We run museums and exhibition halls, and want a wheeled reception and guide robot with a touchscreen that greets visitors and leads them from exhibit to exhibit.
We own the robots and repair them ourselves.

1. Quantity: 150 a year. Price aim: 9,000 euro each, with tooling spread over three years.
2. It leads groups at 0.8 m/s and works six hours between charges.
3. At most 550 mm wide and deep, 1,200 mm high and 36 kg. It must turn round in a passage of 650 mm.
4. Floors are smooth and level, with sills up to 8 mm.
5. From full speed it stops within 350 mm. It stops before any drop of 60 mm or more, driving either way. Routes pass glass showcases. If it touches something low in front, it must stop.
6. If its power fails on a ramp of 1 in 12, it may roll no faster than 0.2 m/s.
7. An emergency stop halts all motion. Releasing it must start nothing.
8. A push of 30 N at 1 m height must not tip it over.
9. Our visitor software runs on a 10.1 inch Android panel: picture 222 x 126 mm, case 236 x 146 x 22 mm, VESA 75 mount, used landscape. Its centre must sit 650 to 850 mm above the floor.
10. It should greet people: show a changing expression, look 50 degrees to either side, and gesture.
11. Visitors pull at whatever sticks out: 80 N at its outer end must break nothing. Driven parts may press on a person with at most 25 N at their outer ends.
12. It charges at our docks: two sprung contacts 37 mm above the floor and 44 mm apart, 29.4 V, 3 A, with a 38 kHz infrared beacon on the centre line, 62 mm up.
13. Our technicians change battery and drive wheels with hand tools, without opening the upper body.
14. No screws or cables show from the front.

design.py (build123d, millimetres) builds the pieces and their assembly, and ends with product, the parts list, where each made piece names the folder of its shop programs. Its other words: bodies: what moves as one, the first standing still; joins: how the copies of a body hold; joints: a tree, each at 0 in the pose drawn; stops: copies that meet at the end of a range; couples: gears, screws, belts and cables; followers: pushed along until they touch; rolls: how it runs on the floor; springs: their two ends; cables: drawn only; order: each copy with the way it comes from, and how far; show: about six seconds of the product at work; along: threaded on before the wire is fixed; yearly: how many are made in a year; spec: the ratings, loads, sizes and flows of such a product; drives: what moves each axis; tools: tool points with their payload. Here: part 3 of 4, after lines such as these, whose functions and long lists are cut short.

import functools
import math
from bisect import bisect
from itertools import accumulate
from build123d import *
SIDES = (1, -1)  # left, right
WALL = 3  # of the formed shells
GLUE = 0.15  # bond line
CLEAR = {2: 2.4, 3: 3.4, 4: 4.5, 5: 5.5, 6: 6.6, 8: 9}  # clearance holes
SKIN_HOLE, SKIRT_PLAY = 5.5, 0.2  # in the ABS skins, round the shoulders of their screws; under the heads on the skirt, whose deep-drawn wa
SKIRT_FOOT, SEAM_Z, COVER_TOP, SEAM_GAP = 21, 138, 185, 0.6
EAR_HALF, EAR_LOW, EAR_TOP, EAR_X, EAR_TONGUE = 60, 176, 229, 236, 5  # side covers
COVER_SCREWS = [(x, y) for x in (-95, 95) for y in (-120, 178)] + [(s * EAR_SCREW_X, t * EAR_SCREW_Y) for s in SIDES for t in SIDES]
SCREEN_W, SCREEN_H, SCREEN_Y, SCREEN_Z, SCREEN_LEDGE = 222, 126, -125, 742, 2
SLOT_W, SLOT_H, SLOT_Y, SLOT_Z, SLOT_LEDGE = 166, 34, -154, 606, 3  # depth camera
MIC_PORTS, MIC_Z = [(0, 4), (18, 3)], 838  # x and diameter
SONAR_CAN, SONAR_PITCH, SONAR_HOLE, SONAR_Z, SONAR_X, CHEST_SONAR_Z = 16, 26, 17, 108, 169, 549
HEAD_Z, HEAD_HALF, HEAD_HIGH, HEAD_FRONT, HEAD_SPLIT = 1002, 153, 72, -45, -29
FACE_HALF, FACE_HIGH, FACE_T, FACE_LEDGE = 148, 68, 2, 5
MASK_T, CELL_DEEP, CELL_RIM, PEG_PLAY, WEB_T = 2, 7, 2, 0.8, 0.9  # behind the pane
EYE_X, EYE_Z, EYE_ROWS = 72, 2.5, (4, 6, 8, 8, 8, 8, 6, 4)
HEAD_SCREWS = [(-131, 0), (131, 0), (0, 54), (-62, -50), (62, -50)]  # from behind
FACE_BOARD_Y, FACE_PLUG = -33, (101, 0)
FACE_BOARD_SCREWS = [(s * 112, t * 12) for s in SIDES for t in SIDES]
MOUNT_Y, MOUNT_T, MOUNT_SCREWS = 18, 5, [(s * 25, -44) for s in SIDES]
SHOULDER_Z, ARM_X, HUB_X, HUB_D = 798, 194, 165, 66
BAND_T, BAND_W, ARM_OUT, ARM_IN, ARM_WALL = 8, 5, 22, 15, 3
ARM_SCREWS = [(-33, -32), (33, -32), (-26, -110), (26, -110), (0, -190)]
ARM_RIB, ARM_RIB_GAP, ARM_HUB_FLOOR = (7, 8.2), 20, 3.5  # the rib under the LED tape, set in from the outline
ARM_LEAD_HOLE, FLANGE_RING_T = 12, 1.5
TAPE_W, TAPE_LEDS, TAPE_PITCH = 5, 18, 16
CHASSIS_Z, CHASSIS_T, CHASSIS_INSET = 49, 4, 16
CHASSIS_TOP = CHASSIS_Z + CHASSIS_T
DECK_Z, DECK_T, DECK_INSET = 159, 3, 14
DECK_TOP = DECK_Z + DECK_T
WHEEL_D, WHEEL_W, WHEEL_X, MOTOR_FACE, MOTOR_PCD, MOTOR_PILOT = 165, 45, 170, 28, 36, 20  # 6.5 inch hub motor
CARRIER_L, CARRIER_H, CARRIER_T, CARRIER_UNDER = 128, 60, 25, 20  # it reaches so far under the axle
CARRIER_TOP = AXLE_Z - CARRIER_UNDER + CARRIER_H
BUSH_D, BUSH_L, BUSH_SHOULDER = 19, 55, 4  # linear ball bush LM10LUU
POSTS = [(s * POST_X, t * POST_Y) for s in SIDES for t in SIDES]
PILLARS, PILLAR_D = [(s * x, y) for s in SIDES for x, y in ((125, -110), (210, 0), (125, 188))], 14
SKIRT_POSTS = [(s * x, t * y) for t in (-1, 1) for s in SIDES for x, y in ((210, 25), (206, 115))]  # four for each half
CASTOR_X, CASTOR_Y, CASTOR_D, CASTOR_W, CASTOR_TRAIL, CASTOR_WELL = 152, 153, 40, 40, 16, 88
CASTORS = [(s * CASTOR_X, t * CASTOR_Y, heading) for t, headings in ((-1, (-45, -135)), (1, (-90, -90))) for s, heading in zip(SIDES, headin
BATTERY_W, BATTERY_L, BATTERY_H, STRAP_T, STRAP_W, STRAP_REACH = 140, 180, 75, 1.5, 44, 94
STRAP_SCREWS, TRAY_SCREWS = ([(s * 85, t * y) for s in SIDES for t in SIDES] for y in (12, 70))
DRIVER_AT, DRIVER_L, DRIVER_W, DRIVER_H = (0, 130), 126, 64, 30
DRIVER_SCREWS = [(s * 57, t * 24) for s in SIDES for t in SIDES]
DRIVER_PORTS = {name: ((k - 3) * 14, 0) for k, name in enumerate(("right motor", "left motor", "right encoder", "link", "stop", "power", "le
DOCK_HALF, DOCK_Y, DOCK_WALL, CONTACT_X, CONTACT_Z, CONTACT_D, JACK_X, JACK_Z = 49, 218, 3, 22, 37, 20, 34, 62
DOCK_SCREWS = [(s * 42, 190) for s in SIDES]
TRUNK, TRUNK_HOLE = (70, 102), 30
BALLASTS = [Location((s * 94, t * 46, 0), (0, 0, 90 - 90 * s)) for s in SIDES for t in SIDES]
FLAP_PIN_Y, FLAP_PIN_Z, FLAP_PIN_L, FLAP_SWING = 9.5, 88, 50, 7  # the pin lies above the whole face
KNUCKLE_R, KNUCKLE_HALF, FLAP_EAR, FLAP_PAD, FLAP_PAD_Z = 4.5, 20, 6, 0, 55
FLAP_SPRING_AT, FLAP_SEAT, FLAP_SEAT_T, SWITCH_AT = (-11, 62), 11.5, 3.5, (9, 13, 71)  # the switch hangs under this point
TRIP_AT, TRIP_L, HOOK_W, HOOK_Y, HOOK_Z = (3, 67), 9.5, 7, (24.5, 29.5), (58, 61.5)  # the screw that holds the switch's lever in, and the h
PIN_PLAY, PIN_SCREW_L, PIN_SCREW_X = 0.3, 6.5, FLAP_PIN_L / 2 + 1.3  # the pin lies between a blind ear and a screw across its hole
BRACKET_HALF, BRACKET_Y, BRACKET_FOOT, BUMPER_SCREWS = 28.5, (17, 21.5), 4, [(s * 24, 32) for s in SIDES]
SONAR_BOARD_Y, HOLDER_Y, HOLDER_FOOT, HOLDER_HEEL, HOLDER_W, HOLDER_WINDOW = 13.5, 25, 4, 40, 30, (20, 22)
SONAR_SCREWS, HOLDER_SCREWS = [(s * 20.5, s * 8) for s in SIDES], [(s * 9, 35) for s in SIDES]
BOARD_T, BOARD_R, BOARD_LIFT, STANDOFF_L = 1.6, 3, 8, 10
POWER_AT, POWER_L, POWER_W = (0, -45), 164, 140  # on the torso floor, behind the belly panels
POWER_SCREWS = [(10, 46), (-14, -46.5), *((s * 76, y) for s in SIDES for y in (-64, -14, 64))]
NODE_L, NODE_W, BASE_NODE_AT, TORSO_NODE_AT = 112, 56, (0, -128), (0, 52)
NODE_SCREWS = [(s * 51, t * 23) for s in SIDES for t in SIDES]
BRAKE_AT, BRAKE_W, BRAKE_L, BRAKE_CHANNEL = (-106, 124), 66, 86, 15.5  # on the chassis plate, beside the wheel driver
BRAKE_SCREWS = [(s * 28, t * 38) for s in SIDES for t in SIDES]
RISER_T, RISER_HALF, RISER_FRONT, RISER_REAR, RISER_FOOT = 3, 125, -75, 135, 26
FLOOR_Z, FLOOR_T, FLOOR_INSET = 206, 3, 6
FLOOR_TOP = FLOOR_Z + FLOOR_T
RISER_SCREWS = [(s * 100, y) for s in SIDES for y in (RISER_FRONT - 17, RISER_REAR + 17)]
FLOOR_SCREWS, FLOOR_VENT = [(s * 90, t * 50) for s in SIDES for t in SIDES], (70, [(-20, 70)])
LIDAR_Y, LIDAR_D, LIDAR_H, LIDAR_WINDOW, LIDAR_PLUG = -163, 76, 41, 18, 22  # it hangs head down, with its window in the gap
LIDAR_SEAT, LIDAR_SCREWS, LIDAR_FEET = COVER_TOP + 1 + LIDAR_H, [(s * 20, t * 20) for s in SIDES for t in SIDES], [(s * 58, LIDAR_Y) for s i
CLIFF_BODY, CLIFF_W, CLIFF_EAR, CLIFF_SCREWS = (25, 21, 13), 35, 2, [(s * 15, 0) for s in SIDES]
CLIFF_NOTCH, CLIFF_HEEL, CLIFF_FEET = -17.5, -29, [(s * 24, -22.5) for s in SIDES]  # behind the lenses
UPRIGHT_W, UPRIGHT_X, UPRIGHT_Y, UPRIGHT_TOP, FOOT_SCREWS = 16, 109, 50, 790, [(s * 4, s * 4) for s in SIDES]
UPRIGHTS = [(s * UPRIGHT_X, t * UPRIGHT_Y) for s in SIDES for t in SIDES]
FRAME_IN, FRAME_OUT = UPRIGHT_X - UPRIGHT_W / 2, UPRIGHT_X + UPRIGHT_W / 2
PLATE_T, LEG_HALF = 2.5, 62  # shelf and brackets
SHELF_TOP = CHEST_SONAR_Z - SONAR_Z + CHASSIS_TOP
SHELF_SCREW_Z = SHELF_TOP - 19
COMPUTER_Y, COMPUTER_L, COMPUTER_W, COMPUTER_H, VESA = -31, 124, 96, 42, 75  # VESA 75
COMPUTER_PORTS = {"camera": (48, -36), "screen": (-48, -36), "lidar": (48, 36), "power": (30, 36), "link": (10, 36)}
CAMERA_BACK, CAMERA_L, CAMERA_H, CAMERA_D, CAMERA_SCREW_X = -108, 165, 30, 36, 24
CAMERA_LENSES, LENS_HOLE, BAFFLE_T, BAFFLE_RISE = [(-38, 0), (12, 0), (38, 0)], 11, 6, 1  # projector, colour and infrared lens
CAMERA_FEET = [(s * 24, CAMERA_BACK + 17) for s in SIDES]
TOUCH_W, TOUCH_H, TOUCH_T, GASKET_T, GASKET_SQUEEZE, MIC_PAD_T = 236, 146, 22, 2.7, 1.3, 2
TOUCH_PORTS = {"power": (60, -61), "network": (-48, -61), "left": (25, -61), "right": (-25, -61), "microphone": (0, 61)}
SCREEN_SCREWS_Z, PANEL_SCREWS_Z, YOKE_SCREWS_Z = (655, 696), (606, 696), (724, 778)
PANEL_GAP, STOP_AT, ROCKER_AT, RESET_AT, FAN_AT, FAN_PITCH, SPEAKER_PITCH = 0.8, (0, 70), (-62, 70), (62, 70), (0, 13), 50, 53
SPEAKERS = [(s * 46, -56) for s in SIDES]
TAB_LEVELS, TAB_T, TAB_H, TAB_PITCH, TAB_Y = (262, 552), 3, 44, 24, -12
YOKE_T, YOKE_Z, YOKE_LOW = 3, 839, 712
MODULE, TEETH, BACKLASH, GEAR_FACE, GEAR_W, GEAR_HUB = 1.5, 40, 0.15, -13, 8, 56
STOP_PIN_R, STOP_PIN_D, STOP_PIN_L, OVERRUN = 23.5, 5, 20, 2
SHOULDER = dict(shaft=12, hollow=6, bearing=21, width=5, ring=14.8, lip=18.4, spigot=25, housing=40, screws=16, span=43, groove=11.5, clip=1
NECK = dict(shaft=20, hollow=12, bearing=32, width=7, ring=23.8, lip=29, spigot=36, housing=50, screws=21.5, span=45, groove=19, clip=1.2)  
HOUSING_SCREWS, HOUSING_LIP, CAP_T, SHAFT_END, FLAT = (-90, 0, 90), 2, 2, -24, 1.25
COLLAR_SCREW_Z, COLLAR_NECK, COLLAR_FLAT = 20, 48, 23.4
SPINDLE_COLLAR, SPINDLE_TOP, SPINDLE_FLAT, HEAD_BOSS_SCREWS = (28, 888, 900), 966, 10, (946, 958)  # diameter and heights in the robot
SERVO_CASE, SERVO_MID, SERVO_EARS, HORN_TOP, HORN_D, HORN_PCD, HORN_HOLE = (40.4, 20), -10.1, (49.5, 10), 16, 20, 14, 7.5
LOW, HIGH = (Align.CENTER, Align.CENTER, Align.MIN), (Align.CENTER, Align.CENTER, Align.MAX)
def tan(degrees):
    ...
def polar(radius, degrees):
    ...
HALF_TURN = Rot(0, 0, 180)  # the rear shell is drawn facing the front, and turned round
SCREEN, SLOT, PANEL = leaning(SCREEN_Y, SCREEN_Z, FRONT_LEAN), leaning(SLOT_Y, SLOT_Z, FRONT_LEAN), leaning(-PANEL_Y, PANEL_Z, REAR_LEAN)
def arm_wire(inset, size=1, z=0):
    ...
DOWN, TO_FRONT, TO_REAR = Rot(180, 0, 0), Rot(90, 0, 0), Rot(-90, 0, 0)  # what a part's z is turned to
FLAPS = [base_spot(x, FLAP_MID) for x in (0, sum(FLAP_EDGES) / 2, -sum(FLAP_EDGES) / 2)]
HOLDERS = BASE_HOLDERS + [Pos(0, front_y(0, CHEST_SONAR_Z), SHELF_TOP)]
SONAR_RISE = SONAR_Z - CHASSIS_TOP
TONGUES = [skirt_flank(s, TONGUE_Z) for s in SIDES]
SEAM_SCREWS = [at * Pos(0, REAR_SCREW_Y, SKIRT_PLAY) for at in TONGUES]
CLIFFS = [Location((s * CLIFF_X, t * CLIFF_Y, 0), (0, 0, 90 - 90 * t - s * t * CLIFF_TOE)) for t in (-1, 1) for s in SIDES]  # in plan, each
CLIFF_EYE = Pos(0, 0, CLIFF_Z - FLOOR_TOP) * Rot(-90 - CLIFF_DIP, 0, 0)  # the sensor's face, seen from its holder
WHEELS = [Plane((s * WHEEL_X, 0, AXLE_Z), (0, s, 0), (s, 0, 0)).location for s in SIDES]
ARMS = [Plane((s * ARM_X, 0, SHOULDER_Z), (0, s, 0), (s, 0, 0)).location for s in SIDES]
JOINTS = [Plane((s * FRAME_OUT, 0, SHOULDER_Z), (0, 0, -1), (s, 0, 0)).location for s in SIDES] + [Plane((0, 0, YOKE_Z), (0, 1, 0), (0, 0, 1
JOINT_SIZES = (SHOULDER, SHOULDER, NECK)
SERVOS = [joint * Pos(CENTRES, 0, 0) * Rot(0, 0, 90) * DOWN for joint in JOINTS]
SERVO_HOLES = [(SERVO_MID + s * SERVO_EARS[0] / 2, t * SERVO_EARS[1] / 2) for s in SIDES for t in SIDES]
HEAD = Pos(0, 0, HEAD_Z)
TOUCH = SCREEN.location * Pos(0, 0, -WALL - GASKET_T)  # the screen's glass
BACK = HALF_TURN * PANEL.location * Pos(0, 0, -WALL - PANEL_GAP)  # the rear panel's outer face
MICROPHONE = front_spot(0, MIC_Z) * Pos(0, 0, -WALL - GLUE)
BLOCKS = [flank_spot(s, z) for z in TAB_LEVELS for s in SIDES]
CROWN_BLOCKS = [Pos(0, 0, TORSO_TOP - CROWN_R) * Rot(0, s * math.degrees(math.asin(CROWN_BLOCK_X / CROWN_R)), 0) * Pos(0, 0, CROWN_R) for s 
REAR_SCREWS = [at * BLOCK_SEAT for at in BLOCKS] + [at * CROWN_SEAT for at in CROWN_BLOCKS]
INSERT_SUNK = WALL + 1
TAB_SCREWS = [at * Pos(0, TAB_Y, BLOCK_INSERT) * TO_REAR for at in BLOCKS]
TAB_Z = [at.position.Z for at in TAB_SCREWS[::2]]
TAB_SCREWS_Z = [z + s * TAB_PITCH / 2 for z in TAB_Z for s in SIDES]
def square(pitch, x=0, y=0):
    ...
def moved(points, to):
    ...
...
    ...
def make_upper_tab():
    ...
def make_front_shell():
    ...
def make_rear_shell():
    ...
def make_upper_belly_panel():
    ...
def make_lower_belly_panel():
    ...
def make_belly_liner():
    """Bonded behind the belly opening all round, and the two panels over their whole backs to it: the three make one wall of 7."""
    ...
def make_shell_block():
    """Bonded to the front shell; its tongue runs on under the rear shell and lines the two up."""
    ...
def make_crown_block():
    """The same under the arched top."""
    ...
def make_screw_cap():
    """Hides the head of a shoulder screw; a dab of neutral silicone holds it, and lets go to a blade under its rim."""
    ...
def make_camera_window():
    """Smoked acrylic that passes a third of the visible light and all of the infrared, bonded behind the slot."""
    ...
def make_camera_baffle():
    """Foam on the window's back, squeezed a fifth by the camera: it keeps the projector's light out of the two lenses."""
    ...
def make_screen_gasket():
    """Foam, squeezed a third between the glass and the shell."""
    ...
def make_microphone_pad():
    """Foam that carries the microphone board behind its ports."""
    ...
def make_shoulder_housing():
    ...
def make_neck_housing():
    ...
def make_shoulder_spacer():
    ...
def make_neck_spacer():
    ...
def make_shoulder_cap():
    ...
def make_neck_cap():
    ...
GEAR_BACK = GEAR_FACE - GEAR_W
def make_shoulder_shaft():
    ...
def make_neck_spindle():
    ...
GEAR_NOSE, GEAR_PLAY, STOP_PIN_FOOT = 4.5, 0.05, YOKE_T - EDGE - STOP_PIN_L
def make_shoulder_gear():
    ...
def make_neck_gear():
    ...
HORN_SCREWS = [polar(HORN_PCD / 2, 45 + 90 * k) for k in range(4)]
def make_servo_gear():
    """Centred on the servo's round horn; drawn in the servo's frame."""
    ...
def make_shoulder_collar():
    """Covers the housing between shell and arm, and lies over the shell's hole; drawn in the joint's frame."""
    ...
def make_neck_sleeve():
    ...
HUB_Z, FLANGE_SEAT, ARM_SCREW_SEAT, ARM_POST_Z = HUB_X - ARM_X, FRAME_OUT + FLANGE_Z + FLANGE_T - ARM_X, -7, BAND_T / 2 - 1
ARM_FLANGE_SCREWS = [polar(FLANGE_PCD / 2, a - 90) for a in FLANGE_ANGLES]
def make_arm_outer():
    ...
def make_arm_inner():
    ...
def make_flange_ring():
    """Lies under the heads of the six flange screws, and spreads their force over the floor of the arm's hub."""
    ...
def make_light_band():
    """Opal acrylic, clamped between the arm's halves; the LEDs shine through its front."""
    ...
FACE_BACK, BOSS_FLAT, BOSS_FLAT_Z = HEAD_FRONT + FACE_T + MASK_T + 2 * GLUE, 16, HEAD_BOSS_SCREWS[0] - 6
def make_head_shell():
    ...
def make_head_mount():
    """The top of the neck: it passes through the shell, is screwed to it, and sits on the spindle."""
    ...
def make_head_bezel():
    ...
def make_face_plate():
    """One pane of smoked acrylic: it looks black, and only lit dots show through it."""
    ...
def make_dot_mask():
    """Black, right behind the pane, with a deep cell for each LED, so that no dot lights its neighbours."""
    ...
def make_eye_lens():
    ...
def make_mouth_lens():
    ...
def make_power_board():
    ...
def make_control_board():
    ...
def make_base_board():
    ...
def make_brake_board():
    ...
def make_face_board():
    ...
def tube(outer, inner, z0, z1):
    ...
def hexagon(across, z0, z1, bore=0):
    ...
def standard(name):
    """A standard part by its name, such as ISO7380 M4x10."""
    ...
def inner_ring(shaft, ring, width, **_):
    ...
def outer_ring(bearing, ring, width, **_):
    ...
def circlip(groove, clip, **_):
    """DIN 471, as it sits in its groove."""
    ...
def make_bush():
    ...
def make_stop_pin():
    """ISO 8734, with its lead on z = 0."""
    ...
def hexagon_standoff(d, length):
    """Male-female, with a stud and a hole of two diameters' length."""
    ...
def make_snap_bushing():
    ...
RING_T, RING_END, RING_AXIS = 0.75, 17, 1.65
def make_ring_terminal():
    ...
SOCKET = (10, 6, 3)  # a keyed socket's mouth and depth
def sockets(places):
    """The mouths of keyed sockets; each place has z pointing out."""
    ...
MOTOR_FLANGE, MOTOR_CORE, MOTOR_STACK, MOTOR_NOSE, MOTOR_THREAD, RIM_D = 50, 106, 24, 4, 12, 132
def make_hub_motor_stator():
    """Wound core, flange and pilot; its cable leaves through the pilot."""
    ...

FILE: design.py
def make_hub_motor_rotor():
    half, r, bore, room, gap = WHEEL_W / 2, RIM_D / 2, MOTOR_FLANGE / 2 + 0.05, MOTOR_STACK / 2 + 0.1, MOTOR_CORE / 2 + 0.5
    with BuildPart() as rotor:
        add(turned((0, room), (gap, room), (gap, -room), (bore, -room), (bore, -half), (r, -half), (r, half), (r - 7, half), (r - 10, half - 3), (20, half - 3), (16, half), (0, half)))
        with BuildSketch(Plane.XY.offset(half - 3)):
            with PolarLocations(38, 6):
                SlotOverall(26, 12)
        extrude(amount=-2, mode=Mode.SUBTRACT)
    return rotor.part


def make_tyre():
    with BuildPart() as tyre:
        add(tube(WHEEL_D, RIM_D, -WHEEL_W / 2, WHEEL_W / 2))
        fillet(tyre.edges().filter_by(GeomType.CIRCLE).group_by(SortBy.RADIUS)[-1], 11)
        for z in (-6, 6):
            add(tube(WHEEL_D + 1, WHEEL_D - 4, z - 1, z + 1), mode=Mode.SUBTRACT)
    return tyre.part


CASTOR_AXLE, CASTOR_TREAD, CASTOR_PIN, CASTOR_COLLAR, CASTOR_STEM = Pos(CASTOR_TRAIL, 0, CASTOR_D / 2 - CHASSIS_Z), 13, (7, 21), 3, 15


def make_castor_stem():
    with BuildPart() as stem:
        Cylinder(4, CASTOR_STEM, align=LOW)
        chamfer(stem.edges().sort_by(Axis.Z)[-1], 1)
        add(hexagon(13, -CASTOR_COLLAR, 0))
        Cylinder(CASTOR_PIN[0] / 2, CASTOR_PIN[1], align=HIGH)
    return stem.part


def make_castor_hood():
    gap = CASTOR_W - 2 * CASTOR_TREAD
    with BuildPart() as hood:
        with BuildSketch(Plane(CASTOR_AXLE * TO_FRONT)):
            Circle(CASTOR_D / 2 + 3)
            Rectangle(3 * CASTOR_D, 3 * CASTOR_D, rotation=35, align=(Align.CENTER, Align.MAX), mode=Mode.SUBTRACT)
        extrude(amount=CASTOR_W / 2 - 0.5, both=True)
        with Locations((0, 0, -CASTOR_COLLAR - 0.1)):
            Cylinder(gap / 2 + 1.5, CASTOR_D / 2, align=HIGH)
        with Locations(*[CASTOR_AXLE * Pos(0, s * (CASTOR_W + gap) / 4) * TO_FRONT for s in SIDES]):
            Cylinder(CASTOR_D / 2 + 1, CASTOR_TREAD, mode=Mode.SUBTRACT)
        with Locations(CASTOR_AXLE * TO_FRONT):
            Cylinder(0.3 * CASTOR_D, gap)
            Cylinder(3.1, gap, mode=Mode.SUBTRACT)
        Cylinder(CASTOR_PIN[0] / 2 + 0.1, CASTOR_PIN[1] + 0.1, align=HIGH, mode=Mode.SUBTRACT)
    return hood.part


def make_castor_wheels():
    """Both wheels on their axle, which is z."""
    outer = CASTOR_W / 2
    with BuildPart() as wheels:
        with Locations(*[(0, 0, s * (outer - CASTOR_TREAD / 2 + 0.1)) for s in SIDES]):
            Cylinder(CASTOR_D / 2, CASTOR_TREAD - 0.2)
        fillet(wheels.edges().filter_by(GeomType.CIRCLE), 2.5)
        for z in (outer - 1.5, -outer):
            add(tube(0.72 * CASTOR_D, 0.24 * CASTOR_D, z, z + 1.5), mode=Mode.SUBTRACT)
        Cylinder(3, CASTOR_W)
    return wheels.part


BATTERY_LEAD, BATTERY_FUSE = (28, 68), (52, 68)


def make_battery():
    with BuildPart() as battery:
        Box(BATTERY_W, BATTERY_L, BATTERY_H, align=LOW)
        fillet(battery.edges(), 4)
        add(sockets([Pos(*BATTERY_LEAD, BATTERY_H)]), mode=Mode.SUBTRACT)
        with Locations((*BATTERY_FUSE, BATTERY_H)):  # the cap over its fuse
            Box(12, 24, 4, align=LOW)
    return battery.part


DRIVER_FOOT = 3


def make_wheel_driver():
    with BuildPart() as driver:
        with BuildSketch():
            RectangleRounded(DRIVER_L, DRIVER_W, 3)
            add(holes((CLEAR[4], DRIVER_SCREWS)), mode=Mode.SUBTRACT)
        extrude(amount=DRIVER_FOOT)
        Box(DRIVER_L - 24, DRIVER_W, DRIVER_H, align=LOW)
        with Locations(*[(x, s * (DRIVER_W / 2 - 8), DRIVER_H) for x in range(-44, 45, 8) for s in SIDES]):  # fins
            Box(4, 16, 12, align=HIGH, mode=Mode.SUBTRACT)
        add(sockets([Pos(*p, DRIVER_H) for p in DRIVER_PORTS.values()]), mode=Mode.SUBTRACT)
    return driver.part


UNIT_THREAD = 7  # depth of the tapped holes in the bought units


def make_lidar():
    r, window = LIDAR_D / 2, LIDAR_H - LIDAR_WINDOW
    with BuildPart() as lidar:
        add(turned((0, 0), (r, 0), (r, window - 1), (r - 1, window - 1), (r - 1, window), (r, window), (r - 1, LIDAR_H), (0, LIDAR_H)))
        fillet(lidar.edges().group_by(Axis.Z)[-1], 3)
        extrude(holes((3, LIDAR_SCREWS)), amount=UNIT_THREAD, mode=Mode.SUBTRACT)
        add(sockets([Pos(0, LIDAR_PLUG) * DOWN]), mode=Mode.SUBTRACT)
    return lidar.part


def make_cliff_sensor():
    """Its face is z = 0."""
    wide, high, deep = CLIFF_BODY
    with BuildPart() as sensor:
        with BuildSketch():
            RectangleRounded(wide, high, 5)
        extrude(amount=-deep)
        with BuildSketch(Plane.XY.offset(-deep)):
            SlotOverall(CLIFF_W, 7)
            add(holes((2.4, CLIFF_SCREWS)), mode=Mode.SUBTRACT)
        extrude(amount=CLIFF_EAR)
        with Locations(*[(s * 5.5, 0) for s in SIDES]):  # sender and receiver
            Hole(4.5, 1)
        add(sockets([Pos(0, 0, -deep) * DOWN]), mode=Mode.SUBTRACT)
    return sensor.part


SONAR_FACE, SONAR_PLUG = 1.5, 22


def make_sonar():
    """In its holder's frame."""
    board = Plane.XZ.offset(-SONAR_BOARD_Y)
    with BuildPart() as sonar:
        with BuildSketch(board):
            RectangleRounded(46, 21, 1)
            add(holes((2.4, SONAR_SCREWS)), mode=Mode.SUBTRACT)
        extrude(amount=-BOARD_T)
        cans = [(s * SONAR_PITCH / 2, 0) for s in SIDES]
        extrude(board * holes((SONAR_CAN, cans)), amount=SONAR_BOARD_Y - SONAR_FACE)
        extrude(Plane.XZ.offset(-SONAR_FACE) * holes((SONAR_CAN - 3, cans)), amount=-1, mode=Mode.SUBTRACT)  # the mesh lies back in its can
        with Locations(Pos(0, SONAR_PLUG) * TO_REAR):
            Box(13, 9, SONAR_PLUG - SONAR_BOARD_Y - BOARD_T, align=HIGH)
        add(sockets([Pos(0, SONAR_PLUG) * TO_REAR]), mode=Mode.SUBTRACT)
    return sonar.part


def make_computer():
    with BuildPart() as computer:
        with BuildSketch():
            RectangleRounded(COMPUTER_L, COMPUTER_W, 6)
        extrude(amount=COMPUTER_H)
        with Locations(*[(0, y, COMPUTER_H) for y in range(-24, 25, 8)]):  # fins
            Box(COMPUTER_L, 4.5, 10, align=HIGH, mode=Mode.SUBTRACT)
        extrude(holes((4, square(VESA))), amount=UNIT_THREAD, mode=Mode.SUBTRACT)
        add(sockets([Pos(*p, COMPUTER_H) for p in COMPUTER_PORTS.values()]), mode=Mode.SUBTRACT)
    return computer.part


CAMERA_PLUG = COMPUTER_PORTS["camera"][0]


def make_depth_camera():
    """Its back is z = 0."""
    with BuildPart() as camera:
        with BuildSketch():
            SlotOverall(CAMERA_L, CAMERA_H)
        extrude(amount=CAMERA_D)
        with Locations(*[(x, y, CAMERA_D) for x, y in CAMERA_LENSES]):
            CounterSinkHole(3, 5, 2)
        extrude(holes((4, [(s * CAMERA_SCREW_X, 0) for s in SIDES])), amount=UNIT_THREAD, mode=Mode.SUBTRACT)
        add(sockets([Pos(CAMERA_PLUG, 0) * DOWN]), mode=Mode.SUBTRACT)
    return camera.part


GLASS_T = 2


def make_touch_panel():
    with BuildPart() as panel:
        with BuildSketch():
            RectangleRounded(TOUCH_W, TOUCH_H, 4)
        extrude(amount=-TOUCH_T)
        chamfer(panel.edges().group_by(Axis.Z)[0], 3)
        Box(SCREEN_W + 3, SCREEN_H + 3, GLASS_T, align=HIGH, mode=Mode.SUBTRACT)
        extrude(Plane.XY.offset(-TOUCH_T) * holes((4, square(VESA))), amount=UNIT_THREAD, mode=Mode.SUBTRACT)
        add(sockets([Pos(*p, -TOUCH_T) * DOWN for p in TOUCH_PORTS.values()]), mode=Mode.SUBTRACT)
    return panel.part


def make_touch_glass():
    with BuildPart() as glass:
        Box(SCREEN_W, SCREEN_H, GLASS_T, align=HIGH)
    return glass.part


MIC_MID, MIC_PLUG = MIC_PORTS[1][0] / 2, 8


def make_microphone_board():
    with BuildPart() as board:
        with Locations((MIC_MID, 0)):
            Box(40, 13, BOARD_T, align=HIGH)
            Box(12, 9, MIC_PLUG, align=HIGH)
        with Locations(*[(x, 0) for x, _ in MIC_PORTS]):
            Box(4, 3, BOARD_T + 1.2, align=HIGH)
            Hole(0.5, BOARD_T)
        add(sockets([Pos(MIC_MID, 0, -MIC_PLUG) * DOWN]), mode=Mode.SUBTRACT)
    return board.part

TAPE_T, TAPE_START, LED_H = 0.3, 11, 1.2


def make_led_tape():
    """As it lies on the rib along the left arm's front edge."""
    line = arm_wire(ARM_RIB[0] - 0.05 - TAPE_T / 2).edge()
    at = lambda along: 0.5 + along / line.length
    with BuildPart() as tape:
        with BuildSketch():
            with BuildLine():
                add(line.trim(at(TAPE_START), at(TAPE_START + TAPE_LEDS * TAPE_PITCH)))
            trace(line_width=TAPE_T)
        extrude(amount=TAPE_W / 2, both=True)
        for k in range(TAPE_LEDS):
            u = at(TAPE_START + (k + 0.5) * TAPE_PITCH)
            with Locations(Plane(line @ u, line % u, (0, 0, 1))):
                Box(3.5, LED_H, 2.8, align=(Align.CENTER, Align.MAX, Align.CENTER))
    return tape.part


SERVO_DOWN, SERVO_UP, SERVO_EAR_T, SERVO_COLLAR, SERVO_SPLINE, HORN_T = 26.7, 10, 2.5, 11.4, 5.9, 4
SERVO_LEAD = (SERVO_MID + SERVO_CASE[0] / 2, 0, 4 - SERVO_DOWN)


def make_servo_case():
    with BuildPart() as case:
        with BuildSketch(Plane.XY.offset(-SERVO_DOWN)):
            with Locations((SERVO_MID, 0)):
                RectangleRounded(*SERVO_CASE, 1)
        extrude(amount=SERVO_DOWN + SERVO_UP)
        with BuildSketch():
            with Locations((SERVO_MID, 0)):
                RectangleRounded(SERVO_EARS[0] + 5, SERVO_CASE[1], 1.6)
            add(holes((4.4, SERVO_HOLES)), mode=Mode.SUBTRACT)
        extrude(amount=SERVO_EAR_T)
        Cylinder(6.5, SERVO_COLLAR, align=LOW)
        with Locations((0, 0, SERVO_COLLAR)):
            Hole(SERVO_SPLINE / 2 + 0.1, 4)
    return case.part


def make_servo_output():
    """The spline with its round aluminium horn."""
    with BuildPart() as output:
        add(turned((0, SERVO_COLLAR - 3.9), (SERVO_SPLINE / 2, SERVO_COLLAR - 3.9), (SERVO_SPLINE / 2, HORN_TOP - HORN_T), (HORN_D / 2, HORN_TOP - HORN_T), (HORN_D / 2, HORN_TOP), (2.75, HORN_TOP), (2.75, HORN_TOP + 2), (0, HORN_TOP + 2)))
        extrude(Plane.XY.offset(HORN_TOP) * holes((3, HORN_SCREWS)), amount=-HORN_T, mode=Mode.SUBTRACT)
    return output.part


STOP_D, STOP_COLLAR, STOP_NECK, STOP_DEEP, STOP_RISE, STOP_TRAVEL = 22, (29.5, 11), 13, 47, 39, 5


def make_stop_body():
    with BuildPart() as body:
        Cylinder(STOP_COLLAR[0] / 2, STOP_COLLAR[1], align=LOW)
        fillet(body.edges().group_by(Axis.Z)[-1], 1.2)
        Cylinder(STOP_D / 2, STOP_NECK, align=HIGH)
        with Locations((0, 0, STOP_COLLAR[1])):
            Hole(9.15, STOP_TRAVEL + 4)
    return body.part


def make_stop_head():
    with BuildPart() as head:
        with Locations((0, 0, STOP_RISE)):
            Cylinder(20, 19, align=HIGH)
            fillet(head.edges().group_by(Axis.Z)[-1], 9.5)
            Cylinder(9, STOP_RISE - STOP_COLLAR[1] + 4, align=HIGH)
    return head.part


def make_stop_nut():
    with BuildPart() as nut:
        add(tube(29, STOP_D, 0, 6))
        with PolarLocations(14.5, 12):
            Cylinder(1.5, 6, align=LOW, mode=Mode.SUBTRACT)
    return nut.part


def make_stop_contacts():
    with BuildPart() as contacts:
        with Locations((0, 0, -STOP_NECK)):
            Box(STOP_COLLAR[0], STOP_COLLAR[0], 6, align=HIGH)
            with GridLocations(10, 0, 2, 1):
                Box(9.7, 38, STOP_DEEP - STOP_NECK, align=HIGH)
        with Locations(Pos(0, 0, -STOP_DEEP) * DOWN):
            with GridLocations(10, 28, 2, 2):
                Hole(3.2, 2)  # terminal screws
    return contacts.part


ROCKER_D, ROCKER_BALL, ROCKER_DEEP, ROCKER_TABS, ROCKER_TIP = 23, 19.2, 17, 8, 10


def make_rocker_body():
    r = ROCKER_D / 2 - 0.15
    with BuildPart() as body:
        Cylinder(13, 2.2, align=LOW)
        fillet(body.edges().group_by(Axis.Z)[-1], 1)
        Cylinder(r, ROCKER_DEEP, align=HIGH)
        with BuildSketch(Plane.XZ):  # two sprung wings
            Polygon((r + 0.7, -PLATE_T), (r - 0.5, 1 - ROCKER_DEEP), (0.5 - r, 1 - ROCKER_DEEP), (-r - 0.7, -PLATE_T), align=None)
        extrude(amount=2, both=True)
        Sphere(ROCKER_BALL / 2 + 0.15, mode=Mode.SUBTRACT)
        with Locations(*[(0, s * 3.5, -ROCKER_DEEP) for s in SIDES]):
            Box(6.3, 0.8, ROCKER_TABS, align=HIGH)
    return body.part


def make_rocker():
    with BuildPart() as rocker:
        Sphere(ROCKER_BALL / 2)
        with Locations((0, 0, 2)):
            for tilt, side in ((2 * ROCKER_TIP, Align.MIN), (0, Align.MAX)):
                with Locations(Rot(tilt, 0, 0)):
                    Box(2 * ROCKER_BALL, ROCKER_BALL, ROCKER_BALL, align=(Align.CENTER, side, Align.MIN), mode=Mode.SUBTRACT)
    return rocker.part


JACK_D, JACK_NECK, JACK_TAGS, JACK_NUT = 12, 14, 4.5, 4.3


def make_jack():
    with BuildPart() as jack:
        add(turned((0, -JACK_NECK), (JACK_D / 2, -JACK_NECK), (JACK_D / 2, 0), (6.9, 0), (6.9, 1.5), (6.4, 2), (3.15, 2), (3.15, -8), (1.2, -8), (1.2, 1), (0, 1)))
        with Locations(*[(0, y, -JACK_NECK) for y in (0, 4)]):
            Box(2.2, 0.4, JACK_TAGS, align=HIGH)
    return jack.part


def make_jack_nut():
    return hexagon(14, 0, JACK_NUT, JACK_D)


BEACON_L = 20


def make_beacon_receiver():
    with BuildPart() as receiver:
        add(turned((0, -BEACON_L), (JACK_D / 2, -BEACON_L), (JACK_D / 2, 0), (7, 0), (7, 1.5), (4, 2.5), (0, 2.5)))
        with Locations(Pos(0, 0, -BEACON_L) * DOWN):
            Box(7, 4.5, SOCKET[2], align=HIGH, mode=Mode.SUBTRACT)
    return receiver.part


RESET_D, RESET_HEAD, RESET_KEY, RESET_NECK, RESET_DEEP, RESET_TABS, RESET_TRAVEL = 16, (18, 2), 12, 15, 26, 7, 2.5
RESET_NUT, RESET_PANEL = 3, 2  # the nut is drawn where a panel of this thickness puts it


def make_reset_body():
    with BuildPart() as body:
        Cylinder(RESET_HEAD[0] / 2, RESET_HEAD[1], align=LOW)
        chamfer(body.edges().group_by(Axis.Z)[-1], 0.8)
        Cylinder(RESET_D / 2, RESET_NECK, align=HIGH)
        Cylinder(RESET_D / 2 - 1, RESET_DEEP, align=HIGH)
        with Locations(*[(x, 0, -RESET_DEEP) for x in (-4, 0, 4)]):
            Box(0.5, 2.8, RESET_TABS, align=HIGH)
        with Locations((0, 0, RESET_HEAD[1])):
            Hole(RESET_KEY / 2 + 0.1, RESET_TRAVEL + 2.6)
    return body.part


def make_reset_button():
    with BuildPart() as button:
        with Locations((0, 0, RESET_HEAD[1] + 0.3)):
            Cylinder(RESET_KEY / 2, 2.8, align=HIGH)
        fillet(button.edges().group_by(Axis.Z)[-1], 0.25)
    return button.part


def make_reset_nut():
    return hexagon(RESET_HEAD[0], -RESET_PANEL - RESET_NUT, -RESET_PANEL, RESET_D + 0.08)


SPEAKER_W, SPEAKER_FLANGE, SPEAKER_TAGS = 66, 2, (0, -29, -20)


def make_speaker():
    """Its gasket lies on z = 0."""
    with BuildPart() as speaker:
        with BuildSketch():
            RectangleRounded(SPEAKER_W, SPEAKER_W, 6.5)
            add(holes((3.6, square(SPEAKER_PITCH))), mode=Mode.SUBTRACT)
        extrude(amount=-SPEAKER_FLANGE)
        add(turned((0, 0), (30, 0), (25.5, -19), (22.5, -19), (22.5, -30), (21.5, -33), (0, -33)))
        add(turned((0, 0), (28, 0), (9.5, -14), (5, -11.5), (0, -11)), mode=Mode.SUBTRACT)  # cone and dust cap
        with Locations(*[Pos(s * 3, 0) * Pos(SPEAKER_TAGS) for s in SIDES]):
            Box(2.4, 8, 0.5, align=(Align.CENTER, Align.MIN, Align.CENTER))
    return speaker.part


FAN_W, FAN_T, FAN_DUCT, FAN_HUB, FAN_STRUT = 60, 15, 57, 29, 2.4


def make_fan_frame():
    with BuildPart() as frame:
        with BuildSketch():
            RectangleRounded(FAN_W, FAN_W, 4)
            add(holes((FAN_DUCT, [(0, 0)]), (4.3, square(FAN_PITCH))), mode=Mode.SUBTRACT)
        extrude(amount=FAN_T)
        Cylinder(FAN_HUB / 2, FAN_STRUT, align=LOW)
        with PolarLocations(FAN_DUCT / 4 + 0.5, 3, start_angle=-90):
            Box(FAN_DUCT / 2, 3.8, FAN_STRUT, align=LOW)
        Cylinder(4, FAN_T - 4, align=LOW)
    return frame.part


def make_fan_rotor():
    low, high = FAN_STRUT + 0.4, FAN_T - 0.5
    with BuildPart() as rotor:
        with PolarLocations(0, 7):
            with Locations(Location((FAN_DUCT / 2 - 8.5, 0, (low + high) / 2), (38, 0, 0))):
                Box(17, 16, 0.8)
        add(tube(FAN_DUCT - 1.6, 0, low, high), mode=Mode.INTERSECT)
        add(tube(FAN_HUB, 0, low, high))
        Cylinder(4.1, FAN_T - 3.9, align=LOW, mode=Mode.SUBTRACT)
    return rotor.part


# The flap at rest holds the lever in, and lets it go when it is hit. The trip screw is set half a turn past the click, which takes up the scatter of switch and pieces;
# the contact then opens within 4 of the flap's 7 degrees, and no blow reaches the switch.
LEVER_HINGE, LEVER_T, SWITCH_TAGS = (-8.6, 7.6, SWITCH_T / 2), 0.3, -9.3
LEVER_FREE, LEVER_SET, LEVER_DOWN = 12.5, 3, 2  # degrees; it clicks at 5
TRIP_TIP = SWITCH_AT[1] + LEVER_HINGE[1] + LEVER_T / 2 + (SWITCH_AT[0] - LEVER_HINGE[0] - TRIP_AT[0] + 0.3) * tan(LEVER_SET)


def make_switch_case():
    with BuildPart() as case:
        with BuildSketch():
            with Locations((0, 2.2)):
                Rectangle(19.8, 10.2)
            add(holes((2.35, [(s * SWITCH_PITCH / 2, 0) for s in SIDES])), mode=Mode.SUBTRACT)
        extrude(amount=SWITCH_T)
        with Locations(LEVER_HINGE):
            Cylinder(0.65, 3.8, mode=Mode.SUBTRACT)
        with Locations(*[(x, SWITCH_TAGS, SWITCH_T / 2) for x in (-8, 0.8, 8)]):
            Box(0.5, 6.4, 3.2, align=(Align.CENTER, Align.MIN, Align.CENTER))
    return case.part


def make_switch_lever():
    with BuildPart() as lever:
        with Locations(Location(LEVER_HINGE, (0, 0, LEVER_SET))):
            Cylinder(0.6, 3.6)
            Box(16, LEVER_T, 3.6, align=(Align.MIN, Align.CENTER, Align.CENTER))
    return lever.part


# ---------------------------------------------------------------- where each copy stands


def level(points, z, turn=Pos()):
    return [Pos(x, y, z) * turn for x, y in points]


def each(frames, places):
    return [frame * at for frame in frames for at in places]


def xyz(at, *point):
    return [round(v, 3) for v in (at * Pos(*point)).position]


def way(at, *direction):
    return [round(v, 4) for v in (at * Pos(*direction)).position - at.position]


HERE = [Pos()]
CARRIERS = each(WHEELS, [Pos(0, 0, -MOTOR_FACE)])
SWIVELS = [Location((x, y, CHASSIS_Z), (0, 0, heading)) for x, y, heading in CASTORS]
TRAY_Z = CHASSIS_Z - STRAP_T
BATTERY, DRIVER, LIDAR = Pos(0, 0, CHASSIS_Z), Pos(*DRIVER_AT, CHASSIS_TOP), Pos(0, LIDAR_Y, LIDAR_SEAT) * Rot(0, 180, 0)
POWER, (BASE_NODE, BRAKE) = Pos(*POWER_AT, FLOOR_Z + STANDOFF_L), level([BASE_NODE_AT, BRAKE_AT], CHASSIS_TOP + BOARD_LIFT)
CLIFF_SEATS = each(CLIFFS, [Pos(0, 0, FLOOR_TOP)])
CLIFF_EYES = each(CLIFF_SEATS, [CLIFF_EYE])
SHELF_UNDER = SHELF_TOP - PLATE_T
TORSO_NODE, COMPUTER, CAMERA = Pos(*TORSO_NODE_AT, SHELF_UNDER + STANDOFF_L), Pos(0, COMPUTER_Y, SHELF_TOP), Pos(0, CAMERA_BACK, SLOT_Z) * TO_FRONT
SWITCHES = each(FLAPS, [Location(SWITCH_AT, (0, 180, 0))])
SONARS = each(HOLDERS, [Pos(0, 0, SONAR_RISE)])
CONTACTS, (BEACON, JACK) = [Pos(s * CONTACT_X, DOCK_Y, CONTACT_Z) * TO_REAR for s in SIDES], level([(0, DOCK_Y), (JACK_X, DOCK_Y)], JACK_Z, TO_REAR)
RINGS = each(CONTACTS, [Pos(0, 0, -DOCK_WALL) * DOWN * Rot(0, 0, 90)])
TABS = [[Location((0, 0, z), (0, 90 - 90 * s, 0)) for s in SIDES] for z in TAB_Z]
STOP, ROCKER, RESET = (BACK * Pos(at) for at in (STOP_AT, ROCKER_AT, RESET_AT))
FAN, SPEAKER_SEATS = BACK * Pos(*FAN_AT, -PLATE_T) * DOWN, each([BACK], level(SPEAKERS, -PLATE_T))
GEARED = each(SERVOS, [Rot(0, 0, 180 / TEETH)])  # half a tooth on
SHOULDERS, NECKS = JOINTS[:2], JOINTS[2:]
FACE, FACE_BOARD_AT = HEAD * Pos(0, HEAD_FRONT + FACE_T, 0) * TO_FRONT, HEAD * Pos(0, FACE_BOARD_Y + BOARD_T, 0) * TO_FRONT
MASK, LENSES = FACE * Pos(0, 0, -GLUE), FACE * Pos(0, 0, -2 * GLUE - CELL_DEEP)
TAPES = [Pos(s * ARM_X - ARM_X, 0, 0) * ARMS[0] for s in SIDES]
MIC_BOARD, WINDOW = MICROPHONE * Pos(0, 0, -MIC_PAD_T), SLOT.location * Pos(0, 0, -WALL - GLUE - FACE_T)


def on_frame(thickness, ys, levels):
    return [on_upright(s * (FRAME_OUT + thickness), y, z, s) for s in SIDES for y in ys for z in levels]


FRAME_SCREWS = {
    "Tab screw": on_frame(TAB_T, [-UPRIGHT_Y], TAB_SCREWS_Z),
    "Screen bracket screw": on_frame(PLATE_T, [-UPRIGHT_Y], SCREEN_SCREWS_Z),
    "Rear panel screw": on_frame(PLATE_T, [UPRIGHT_Y], PANEL_SCREWS_Z),
    "Yoke screw": on_frame(YOKE_T, [-UPRIGHT_Y, UPRIGHT_Y], YOKE_SCREWS_Z)}
SKIN_SCREWS = {  # the shoulder's length, and the places
    "Skirt screw": (WALL + SKIRT_PLAY, level(SKIRT_POSTS, SKIRT_FOOT - SKIRT_PLAY, DOWN)),
    "Seam screw": (INSERT_SUNK, SEAM_SCREWS),
    "Cover screw": (WALL, level(COVER_SCREWS[:4], COVER_TOP)),
    "Side cover screw": (WALL + EAR_TONGUE, level(COVER_SCREWS[4:], COVER_TOP + EAR_TONGUE)),
    "Rear shell screw": (INSERT_SUNK, REAR_SCREWS)}
BEARINGS = {kind: each(joints, level([(0, 0)], sizes["span"] - sizes["width"]) + HERE) for kind, joints, sizes in (("Shoulder", SHOULDERS, SHOULDER), ("Neck", NECKS, NECK))}

STANDARD = {  # size and places; screws in metal threads have a dry nylon patch; no liquid threadlocker is used, as it crazes ABS
    "Castor nut": ("ISO7040 M8", each(SWIVELS, [Pos(0, 0, CHASSIS_T)])),
    "Lower rod screw": ("ISO7380 M6x16", level(PILLARS + POSTS, CHASSIS_Z, DOWN)),
    "Upper rod screw": ("ISO7380 M6x16", level(PILLARS + POSTS, DECK_TOP)),
    "Ballast screw": ("ISO7380 M6x16", level(BALLAST_FEET, CHASSIS_Z, DOWN)),
    "Motor screw": ("ISO4762 M6x35", each(CARRIERS, level(MOTOR_SCREWS, -CARRIER_T, DOWN))),
    "Tray nut": ("CLINCH M4", level(STRAP_SCREWS, TRAY_Z, DOWN)),
    "Strap screw": ("ISO7380 M4x6", level(STRAP_SCREWS, CHASSIS_Z + STRAP_T)),
    "Tray screw": ("ISO7380 M4x6", level(TRAY_SCREWS, TRAY_Z, DOWN)),
    "Driver screw": ("ISO7380 M4x8", each([DRIVER], level(DRIVER_SCREWS, DRIVER_FOOT))),
    "Board screw": ("ISO7380 M3x6", each([BASE_NODE, TORSO_NODE], level(NODE_SCREWS, BOARD_T))),
    "Power board screw": ("ISO7380 M3x6", each([POWER], level(POWER_SCREWS, BOARD_T))),
    "Brake board screw": ("ISO7380 M3x6", each([BRAKE], level(BRAKE_SCREWS, BOARD_T))),
    "Cliff screw": ("TAPPING 2.2x9.5", each(CLIFF_EYES, level(CLIFF_SCREWS, CLIFF_EAR - CLIFF_BODY[2]))),
    "Cliff holder screw": ("ISO7380 M4x10", each(CLIFF_SEATS, level(CLIFF_FEET, HOLDER_FOOT))),
    "Flap pin": (f"ISO2338 3x{FLAP_PIN_L}", each(FLAPS, [Location((-FLAP_PIN_L / 2, FLAP_PIN_Y, FLAP_PIN_Z), (0, 90, 0))])),
    "Pin screw": (f"TAPPING 2.2x{PIN_SCREW_L}", each(FLAPS, [Pos(PIN_SCREW_X, FLAP_PIN_Y + KNUCKLE_R, FLAP_PIN_Z) * TO_REAR])),
    "Trip screw": (f"TAPPING 2.9x{TRIP_L}", each(FLAPS, [Pos(TRIP_AT[0], TRIP_TIP + TRIP_L, TRIP_AT[1]) * TO_REAR])),
    "Flap stop screw": ("TAPPING 2.9x19", each(FLAPS, [Pos(FLAP_SPRING_AT[0], FLAP_SEAT + FLAP_SEAT_T, FLAP_SPRING_AT[1]) * TO_REAR])),
    "Switch screw": ("TAPPING 2.2x13", each(SWITCHES, level([(s * SWITCH_PITCH / 2, 0) for s in SIDES], SWITCH_T))),
    "Bumper screw": ("ISO7380 M4x10", each(FLAPS, level(BUMPER_SCREWS, CHASSIS_TOP + BRACKET_FOOT))),
    "Dock screw": ("TAPPING 3.5x13", level(DOCK_SCREWS, CHASSIS_TOP)),
    "Contact nut": ("ISO7040 M5", each(RINGS, [Pos(0, 0, RING_T)])),
    "Sonar screw": ("TAPPING 2.2x9.5", each(SONARS, [Pos(x, SONAR_BOARD_Y, z) * TO_FRONT for x, z in SONAR_SCREWS])),
    "Holder screw": ("ISO7380 M4x10", each(HOLDERS, level(HOLDER_SCREWS, HOLDER_FOOT))),
    "Deck nut M4": ("CLINCH M4", level(COVER_SCREWS, DECK_Z, DOWN)),
    "Deck nut M5": ("CLINCH M5", level(RISER_SCREWS, DECK_Z, DOWN)),
    "Lidar screw": ("ISO7380 M3x8", each([LIDAR], level(LIDAR_SCREWS, -PLATE_T, DOWN))),
    "Lidar bracket screw": ("ISO7380 M4x8", level(LIDAR_FEET, FLOOR_TOP + PLATE_T)),
    "Floor nut": ("CLINCH M4", level(FLOOR_NUTS, FLOOR_Z, DOWN)),
    "Floor standoff": (f"STANDOFF M3x{STANDOFF_L}", level(moved(POWER_SCREWS, POWER_AT), FLOOR_Z)),
    "Riser nut": ("CLINCH M5", level(FLOOR_SCREWS, FLOOR_Z - RISER_T, DOWN)),
    "Riser screw": ("ISO7380 M5x10", level(RISER_SCREWS, DECK_TOP + RISER_T)),
    "Upright screw": ("ISO7380 M4x14", level(UPRIGHT_FEET, FLOOR_Z, DOWN)),
    "Floor screw": ("ISO7380 M5x10", level(FLOOR_SCREWS, FLOOR_TOP)),
    **{name: ("ISO7380 M5x14", places) for name, places in FRAME_SCREWS.items()},
    "Shelf screw": ("ISO7380 M5x25", on_frame(0, [-UPRIGHT_Y, UPRIGHT_Y], [SHELF_SCREW_Z])),
    "Shelf leg nut": ("CLINCH M5", [on_upright(s * (FRAME_IN - PLATE_T), t * UPRIGHT_Y, SHELF_SCREW_Z, -s) for s in SIDES for t in SIDES]),
    "Shelf nut": ("CLINCH M4", level(SHELF_NUTS, SHELF_UNDER, DOWN)),
    "Shelf standoff": (f"STANDOFF M3x{STANDOFF_L}", level(moved(NODE_SCREWS, TORSO_NODE_AT), SHELF_UNDER)),
    "Computer screw": ("ISO7380 M4x8", each([COMPUTER], level(square(VESA), -PLATE_T, DOWN))),
    "Camera screw": ("ISO7380 M4x8", each([CAMERA], level([(s * CAMERA_SCREW_X, 0) for s in SIDES], -PLATE_T, DOWN))),
    "Camera bracket screw": ("ISO7380 M4x8", level(CAMERA_FEET, SHELF_TOP + PLATE_T)),
    "Screen screw": ("ISO7380 M4x8", each([SCREEN_SEAT], level(square(VESA), -PLATE_T, DOWN))),
    "Fan screw": ("TAPPING 4.8x9.5", each([BACK], level(square(FAN_PITCH, *FAN_AT), 0))),
    "Speaker screw": ("ISO7380 M3x5", each(SPEAKER_SEATS, level(square(SPEAKER_PITCH), -SPEAKER_FLANGE, DOWN))),
    "Cap screw": ("ISO7380 M3x12", [joint * Pos(*polar(sizes["screws"], a), -CAP_T) * DOWN for joint, sizes in zip(JOINTS, JOINT_SIZES) for a in HOUSING_SCREWS]),
    "Servo screw": ("ISO7380 M4x6", each(SERVOS, level(SERVO_HOLES, SERVO_EAR_T))),
    "Horn screw": ("ISO7380 M3x10", each(GEARED, level(HORN_SCREWS, 1 - GEAR_BACK))),
    "Collar screw": ("ISO7380 M3x8", each(SHOULDERS, [Location((-COLLAR_FLAT, 0, COLLAR_SCREW_Z), (0, -90, 0))])),
    "Flange screw": ("ISO7380 M4x10", each(ARMS, level(ARM_FLANGE_SCREWS, FLANGE_SEAT + ARM_HUB_FLOOR + FLANGE_RING_T))),
    "Arm screw": ("TAPPING 2.9x16", each(ARMS, level(ARM_SCREWS, ARM_SCREW_SEAT, DOWN))),
    "Front shell screw": ("ISO7380 M4x10", each(TAB_SCREWS, [Pos(0, 0, TAB_T)])),
    "Neck screw": ("ISO7380 M3x10", [Pos(0, -BOSS_FLAT, z) * TO_FRONT for z in HEAD_BOSS_SCREWS]),
    "Mount screw": ("TAPPING 3.5x13", [HEAD * Pos(x, MOUNT_Y - MOUNT_T, z) * TO_FRONT for x, z in MOUNT_SCREWS]),
    "Face board screw": ("TAPPING 2.9x8", each([FACE_BOARD_AT], level(FACE_BOARD_SCREWS, 0, DOWN))),
    "Head screw": ("TAPPING 2.9x13", [HEAD * Pos(x, HEAD_SPLIT + 3, z) * TO_REAR for x, z in HEAD_SCREWS])}

PLACES = {
    **{name: places for name, (_, places) in (STANDARD | SKIN_SCREWS).items()},
    "Block insert": TAB_SCREWS, "Rear insert": each(REAR_SCREWS, [Pos(0, 0, -INSERT_SUNK)]), "Seam insert": each(SEAM_SCREWS, [Pos(0, 0, -INSERT_SUNK)]),
    **dict.fromkeys(("Skirt", "Rear skirt", "Base cover", "Middle flap", "Left flap", "Right flap", "Dock block", "Lidar bracket", "Shelf", "Camera bracket", "Screen bracket", "Rear panel", "Yoke",
                     "Front shell", "Belly liner", "Upper belly panel", "Lower belly panel", "Neck sleeve"), HERE),
    "Chassis plate": [Pos(0, 0, CHASSIS_Z)], "Deck": [Pos(0, 0, DECK_Z)], "Riser": [Pos(0, 0, DECK_TOP)], "Torso floor": [Pos(0, 0, FLOOR_Z)],
    "Ballast block": each(BALLASTS, [Pos(0, 0, CHASSIS_TOP)]),
    "Pillar": level(PILLARS, CHASSIS_TOP), "Guide post": level(POSTS, CHASSIS_TOP), "Wheel spring": level(POSTS, CARRIER_TOP), "Wheel carrier": CARRIERS,
    "Bush": level(POSTS, CARRIER_TOP - BUSH_SHOULDER - BUSH_L),
    **dict.fromkeys(("Hub motor stator", "Hub motor rotor", "Tyre"), WHEELS),
    **dict.fromkeys(("Castor stem", "Castor hood"), SWIVELS), "Castor wheels": each(SWIVELS, [CASTOR_AXLE * TO_FRONT]),
    "Battery tray": [Pos(0, 0, TRAY_Z)], "Battery": [BATTERY], "Battery strap": [BATTERY], "Battery pad": [BATTERY * Pos(0, 0, BATTERY_H)],
    "Wheel driver": [DRIVER], "Power board": [POWER], "Base board": [BASE_NODE], "Brake board": [BRAKE], "Control board": [TORSO_NODE], "Lidar": [LIDAR],
    "Cliff holder": CLIFF_SEATS, "Cliff sensor": CLIFF_EYES, "Skirt tongue": TONGUES,
    "Board standoff": level(BOARD_POSTS, CHASSIS_TOP), "Skirt standoff": level(SKIRT_POSTS, CHASSIS_Z, DOWN), "Cover standoff": level(COVER_SCREWS, DECK_TOP),
    "Bumper bracket": FLAPS, "Flap spring": each(FLAPS, [Pos(FLAP_SPRING_AT[0], FLAP_PAD, FLAP_SPRING_AT[1]) * TO_REAR]), "Switch case": SWITCHES, "Switch lever": SWITCHES,
    "Dock contact": CONTACTS, "Ring terminal": RINGS, "Jack": [JACK], "Jack nut": [JACK * Pos(0, 0, -DOCK_WALL) * DOWN],
    "Beacon receiver": [BEACON], "Beacon nut": [BEACON * Pos(0, 0, -DOCK_WALL) * DOWN],
    "Sonar holder": HOLDERS, "Sonar": SONARS, "Snap bushing": [Pos(*TRUNK, z) for z in (DECK_TOP, FLOOR_TOP, SHELF_TOP)], "Side cover": [Pos(), HALF_TURN],
    "Upright": level(UPRIGHTS, FLOOR_TOP), "Lower tab": TABS[0], "Upper tab": TABS[1], "Computer": [COMPUTER], "Depth camera": [CAMERA],
    **dict.fromkeys(("Touch panel", "Touch glass", "Screen gasket"), [TOUCH]),
    **dict.fromkeys(("Stop body", "Stop head", "Stop contacts"), [STOP]), "Stop nut": [STOP * Pos(0, 0, -PLATE_T) * DOWN],
    "Reset body": [RESET], "Reset button": [RESET], "Reset nut": [RESET * Pos(0, 0, RESET_PANEL - PLATE_T)],
    "Rocker body": [ROCKER], "Rocker": [ROCKER], "Fan frame": [FAN], "Fan rotor": [FAN], "Speaker": SPEAKER_SEATS,
    **{f"{kind} {part}": places for kind, joints, sizes in (("Shoulder", SHOULDERS, SHOULDER), ("Neck", NECKS, NECK)) for part, places in {
        "housing": joints, "gear": joints, "spacer": each(joints, [Pos(0, 0, sizes["width"])]), "cap": each(joints, [Pos(0, 0, -CAP_T)]),
        "inner ring": BEARINGS[kind], "outer ring": BEARINGS[kind], "circlip": each(joints, [Pos(0, 0, GEAR_BACK) * DOWN])}.items()},
    "Shoulder shaft": SHOULDERS, "Shoulder collar": SHOULDERS, "Neck spindle": NECKS, "Servo case": SERVOS, "Servo output": GEARED, "Servo gear": GEARED,
    "Stop pin": each(JOINTS, [Pos(-STOP_PIN_R, 0, STOP_PIN_FOOT)]),
    "Arm inner": ARMS, "Arm outer": ARMS, "Light band": each(ARMS, [Pos(0, 0, -BAND_T / 2)]), "LED tape": TAPES, "Flange ring": each(ARMS, [Pos(0, 0, FLANGE_SEAT + ARM_HUB_FLOOR)]),
    "Rear shell": [HALF_TURN], "Shell block": BLOCKS, "Crown block": CROWN_BLOCKS, "Camera window": [WINDOW], "Camera baffle": [WINDOW * Pos(0, BAFFLE_RISE, -BAFFLE_T)],
    "Microphone pad": [MIC_BOARD], "Microphone board": [MIC_BOARD],
    "Screw cap": SEAM_SCREWS + REAR_SCREWS,
    "Head mount": [HEAD], "Head shell": [HEAD], "Head bezel": [HEAD], "Face plate": [FACE], "Dot mask": [MASK],
    "Eye lens": [LENSES * Pos(s * EYE_X, 0) for s in SIDES], "Mouth lens": [LENSES], "Face board": [FACE_BOARD_AT]}
STANDOFFS = {"Board standoff": (3, BOARD_LIFT, 2), "Skirt standoff": (4, CHASSIS_Z - SKIRT_FOOT - WALL, 9), "Cover standoff": (4, COVER_TOP - WALL - DECK_TOP, 7)}  # thread, length, grams


def placed(name, part=None):
    part = part or standard(STANDARD[name][0])
    return [at * part for at in PLACES[name]]


if __name__ == "__main__":
    assembly = Compound(children=[
        *placed("Chassis plate", make_chassis_plate()),  # Chassis plate
        *placed("Riser", make_riser()),  # Riser
        *placed("Battery tray", make_battery_tray()),  # Battery tray
        *placed("Battery strap", make_battery_strap()),  # Battery strap
        *placed("Lower tab", make_lower_tab()),  # Lower tab

        *placed("Upper tab", make_upper_tab()),  # Upper tab
        *placed("Flange ring", make_flange_ring()),  # Flange ring
        *placed("Ballast block", make_ballast_block()),  # Ballast block
        *placed("Deck", make_deck()),  # Deck
        *placed("Torso floor", make_torso_floor()),  # Torso floor
        *placed("Lidar bracket", make_lidar_bracket()),  # Lidar bracket
        *placed("Shelf", make_shelf()),  # Shelf
        *placed("Camera bracket", make_camera_bracket()),  # Camera bracket
        *placed("Screen bracket", make_screen_bracket()),  # Screen bracket
        *placed("Yoke", make_yoke()),  # Yoke
        *placed("Shoulder cap", make_shoulder_cap()),  # Shoulder cap
        *placed("Neck cap", make_neck_cap()),  # Neck cap
        *placed("Rear panel", make_rear_panel()),  # Rear panel
        *placed("Pillar", make_pillar()),  # Pillar
        *placed("Wheel carrier", make_wheel_carrier()),  # Wheel carrier
        *placed("Shoulder housing", make_shoulder_housing()),  # Shoulder housing
        *placed("Neck housing", make_neck_housing()),  # Neck housing
        *placed("Shoulder spacer", make_shoulder_spacer()),  # Shoulder spacer
        *placed("Neck spacer", make_neck_spacer()),  # Neck spacer
        *placed("Neck spindle", make_neck_spindle()),  # Neck spindle
        *placed("Shoulder gear", make_shoulder_gear()),  # Shoulder gear
        *placed("Neck gear", make_neck_gear()),  # Neck gear
        *placed("Upright", make_upright()),  # Upright
        *placed("Guide post", make_guide_post()),  # Guide post
        *placed("Shoulder shaft", make_shoulder_shaft()),  # Shoulder shaft
        *placed("Wheel spring", make_wheel_spring()),  # Wheel spring
        *placed("Flap spring", make_flap_spring()),  # Flap spring
        *placed("Dock contact", make_dock_contact()),  # Dock contact
        *placed("Servo gear", make_servo_gear()),  # Servo gear
        *placed("Skirt", make_skirt()),  # Skirt
        *placed("Rear skirt", make_rear_skirt()),  # Rear skirt
        *placed("Base cover", make_base_cover()),  # Base cover
        *placed("Front shell", make_front_shell()),  # Front shell
        *placed("Rear shell", make_rear_shell()),  # Rear shell
        *placed("Arm inner", make_arm_inner()),  # Arm inner
        *placed("Arm outer", make_arm_outer()),  # Arm outer
        *placed("Head shell", make_head_shell()),  # Head shell
        *placed("Upper belly panel", make_upper_belly_panel()),  # Upper belly panel
        *placed("Lower belly panel", make_lower_belly_panel()),  # Lower belly panel
        *placed("Belly liner", make_belly_liner()),  # Belly liner
        *placed("Side cover", make_side_cover()),  # Side cover
        *placed("Middle flap", make_middle_flap()),  # Middle flap
        *placed("Left flap", make_left_flap()),  # Left flap
        *placed("Right flap", make_right_flap()),  # Right flap
        *placed("Dock block", make_dock_block()),  # Dock block
        *placed("Shoulder collar", make_shoulder_collar()),  # Shoulder collar
        *placed("Neck sleeve", make_neck_sleeve()),  # Neck sleeve
        *placed("Head mount", make_head_mount()),  # Head mount
        *placed("Head bezel", make_head_bezel()),  # Head bezel
        *placed("Bumper bracket", make_bumper_bracket()),  # Bumper bracket
        *placed("Sonar holder", make_sonar_holder()),  # Sonar holder
        *placed("Cliff holder", make_cliff_holder()),  # Cliff holder
        *placed("Skirt tongue", make_skirt_tongue()),  # Skirt tongue
        *placed("Shell block", make_shell_block()),  # Shell block
        *placed("Crown block", make_crown_block()),  # Crown block
        *placed("Screw cap", make_screw_cap()),  # Screw cap
        *placed("Camera window", make_camera_window()),  # Camera window
        *placed("Face plate", make_face_plate()),  # Face plate
        *placed("Dot mask", make_dot_mask()),  # Dot mask
        *placed("Light band", make_light_band()),  # Light band
        *placed("Eye lens", make_eye_lens()),  # Eye lens
        *placed("Mouth lens", make_mouth_lens()),  # Mouth lens
        *placed("Battery pad", make_battery_pad()),  # Battery pad
        *placed("Camera baffle", make_camera_baffle()),  # Camera baffle
        *placed("Screen gasket", make_screen_gasket()),  # Screen gasket
        *placed("Microphone pad", make_microphone_pad()),  # Microphone pad
        *placed("Power board", make_power_board()),  # Power board
        *placed("Base board", make_base_board()),  # Base board
        *placed("Brake board", make_brake_board()),  # Brake board
        *placed("Control board", make_control_board()),  # Control board
        *placed("Face board", make_face_board()),  # Face board
        *placed("Shoulder inner ring", inner_ring(**SHOULDER)),  # Shoulder inner ring
        *placed("Shoulder outer ring", outer_ring(**SHOULDER)),  # Shoulder outer ring
        *placed("Neck inner ring", inner_ring(**NECK)),  # Neck inner ring
        *placed("Neck outer ring", outer_ring(**NECK)),  # Neck outer ring
        *placed("Board standoff", hexagon_standoff(*STANDOFFS["Board standoff"][:2])),  # Board standoff
        *placed("Skirt standoff", hexagon_standoff(*STANDOFFS["Skirt standoff"][:2])),  # Skirt standoff
        *placed("Cover standoff", hexagon_standoff(*STANDOFFS["Cover standoff"][:2])),  # Cover standoff
        *placed("Shoulder circlip", circlip(**SHOULDER)),  # Shoulder circlip
        *placed("Neck circlip", circlip(**NECK)),  # Neck circlip
        *placed("Stop pin", make_stop_pin()),  # Stop pin
        *placed("Bush", make_bush()),  # Bush
        *placed("Snap bushing", make_snap_bushing()),  # Snap bushing
        *placed("Ring terminal", make_ring_terminal()),  # Ring terminal
        *placed("Hub motor stator", make_hub_motor_stator()),  # Hub motor stator
        *placed("Hub motor rotor", make_hub_motor_rotor()),  # Hub motor rotor
        *placed("Tyre", make_tyre()),  # Tyre
        *placed("Castor stem", make_castor_stem()),  # Castor stem
        *placed("Castor hood", make_castor_hood()),  # Castor hood
        *placed("Castor wheels", make_castor_wheels()),  # Castor wheels
        *placed("Battery", make_battery()),  # Battery
        *placed("Wheel driver", make_wheel_driver()),  # Wheel driver
        *placed("Lidar", make_lidar()),  # Lidar
        *placed("Sonar", make_sonar()),  # Sonar
        *placed("Cliff sensor", make_cliff_sensor()),  # Cliff sensor
        *placed("Computer", make_computer()),  # Computer
        *placed("Depth camera", make_depth_camera()),  # Depth camera
        *placed("Touch panel", make_touch_panel()),  # Touch panel
        *placed("Touch glass", make_touch_glass()),  # Touch glass
        *placed("Microphone board", make_microphone_board()),  # Microphone board
        *placed("LED tape", make_led_tape()),  # LED tape
        *placed("Servo case", make_servo_case()),  # Servo case
        *placed("Servo output", make_servo_output()),  # Servo output
        *placed("Stop body", make_stop_body()),  # Stop body
        *placed("Stop head", make_stop_head()),  # Stop head
        *placed("Stop nut", make_stop_nut()),  # Stop nut
        *placed("Stop contacts", make_stop_contacts()),  # Stop contacts
        *placed("Reset body", make_reset_body()),  # Reset body
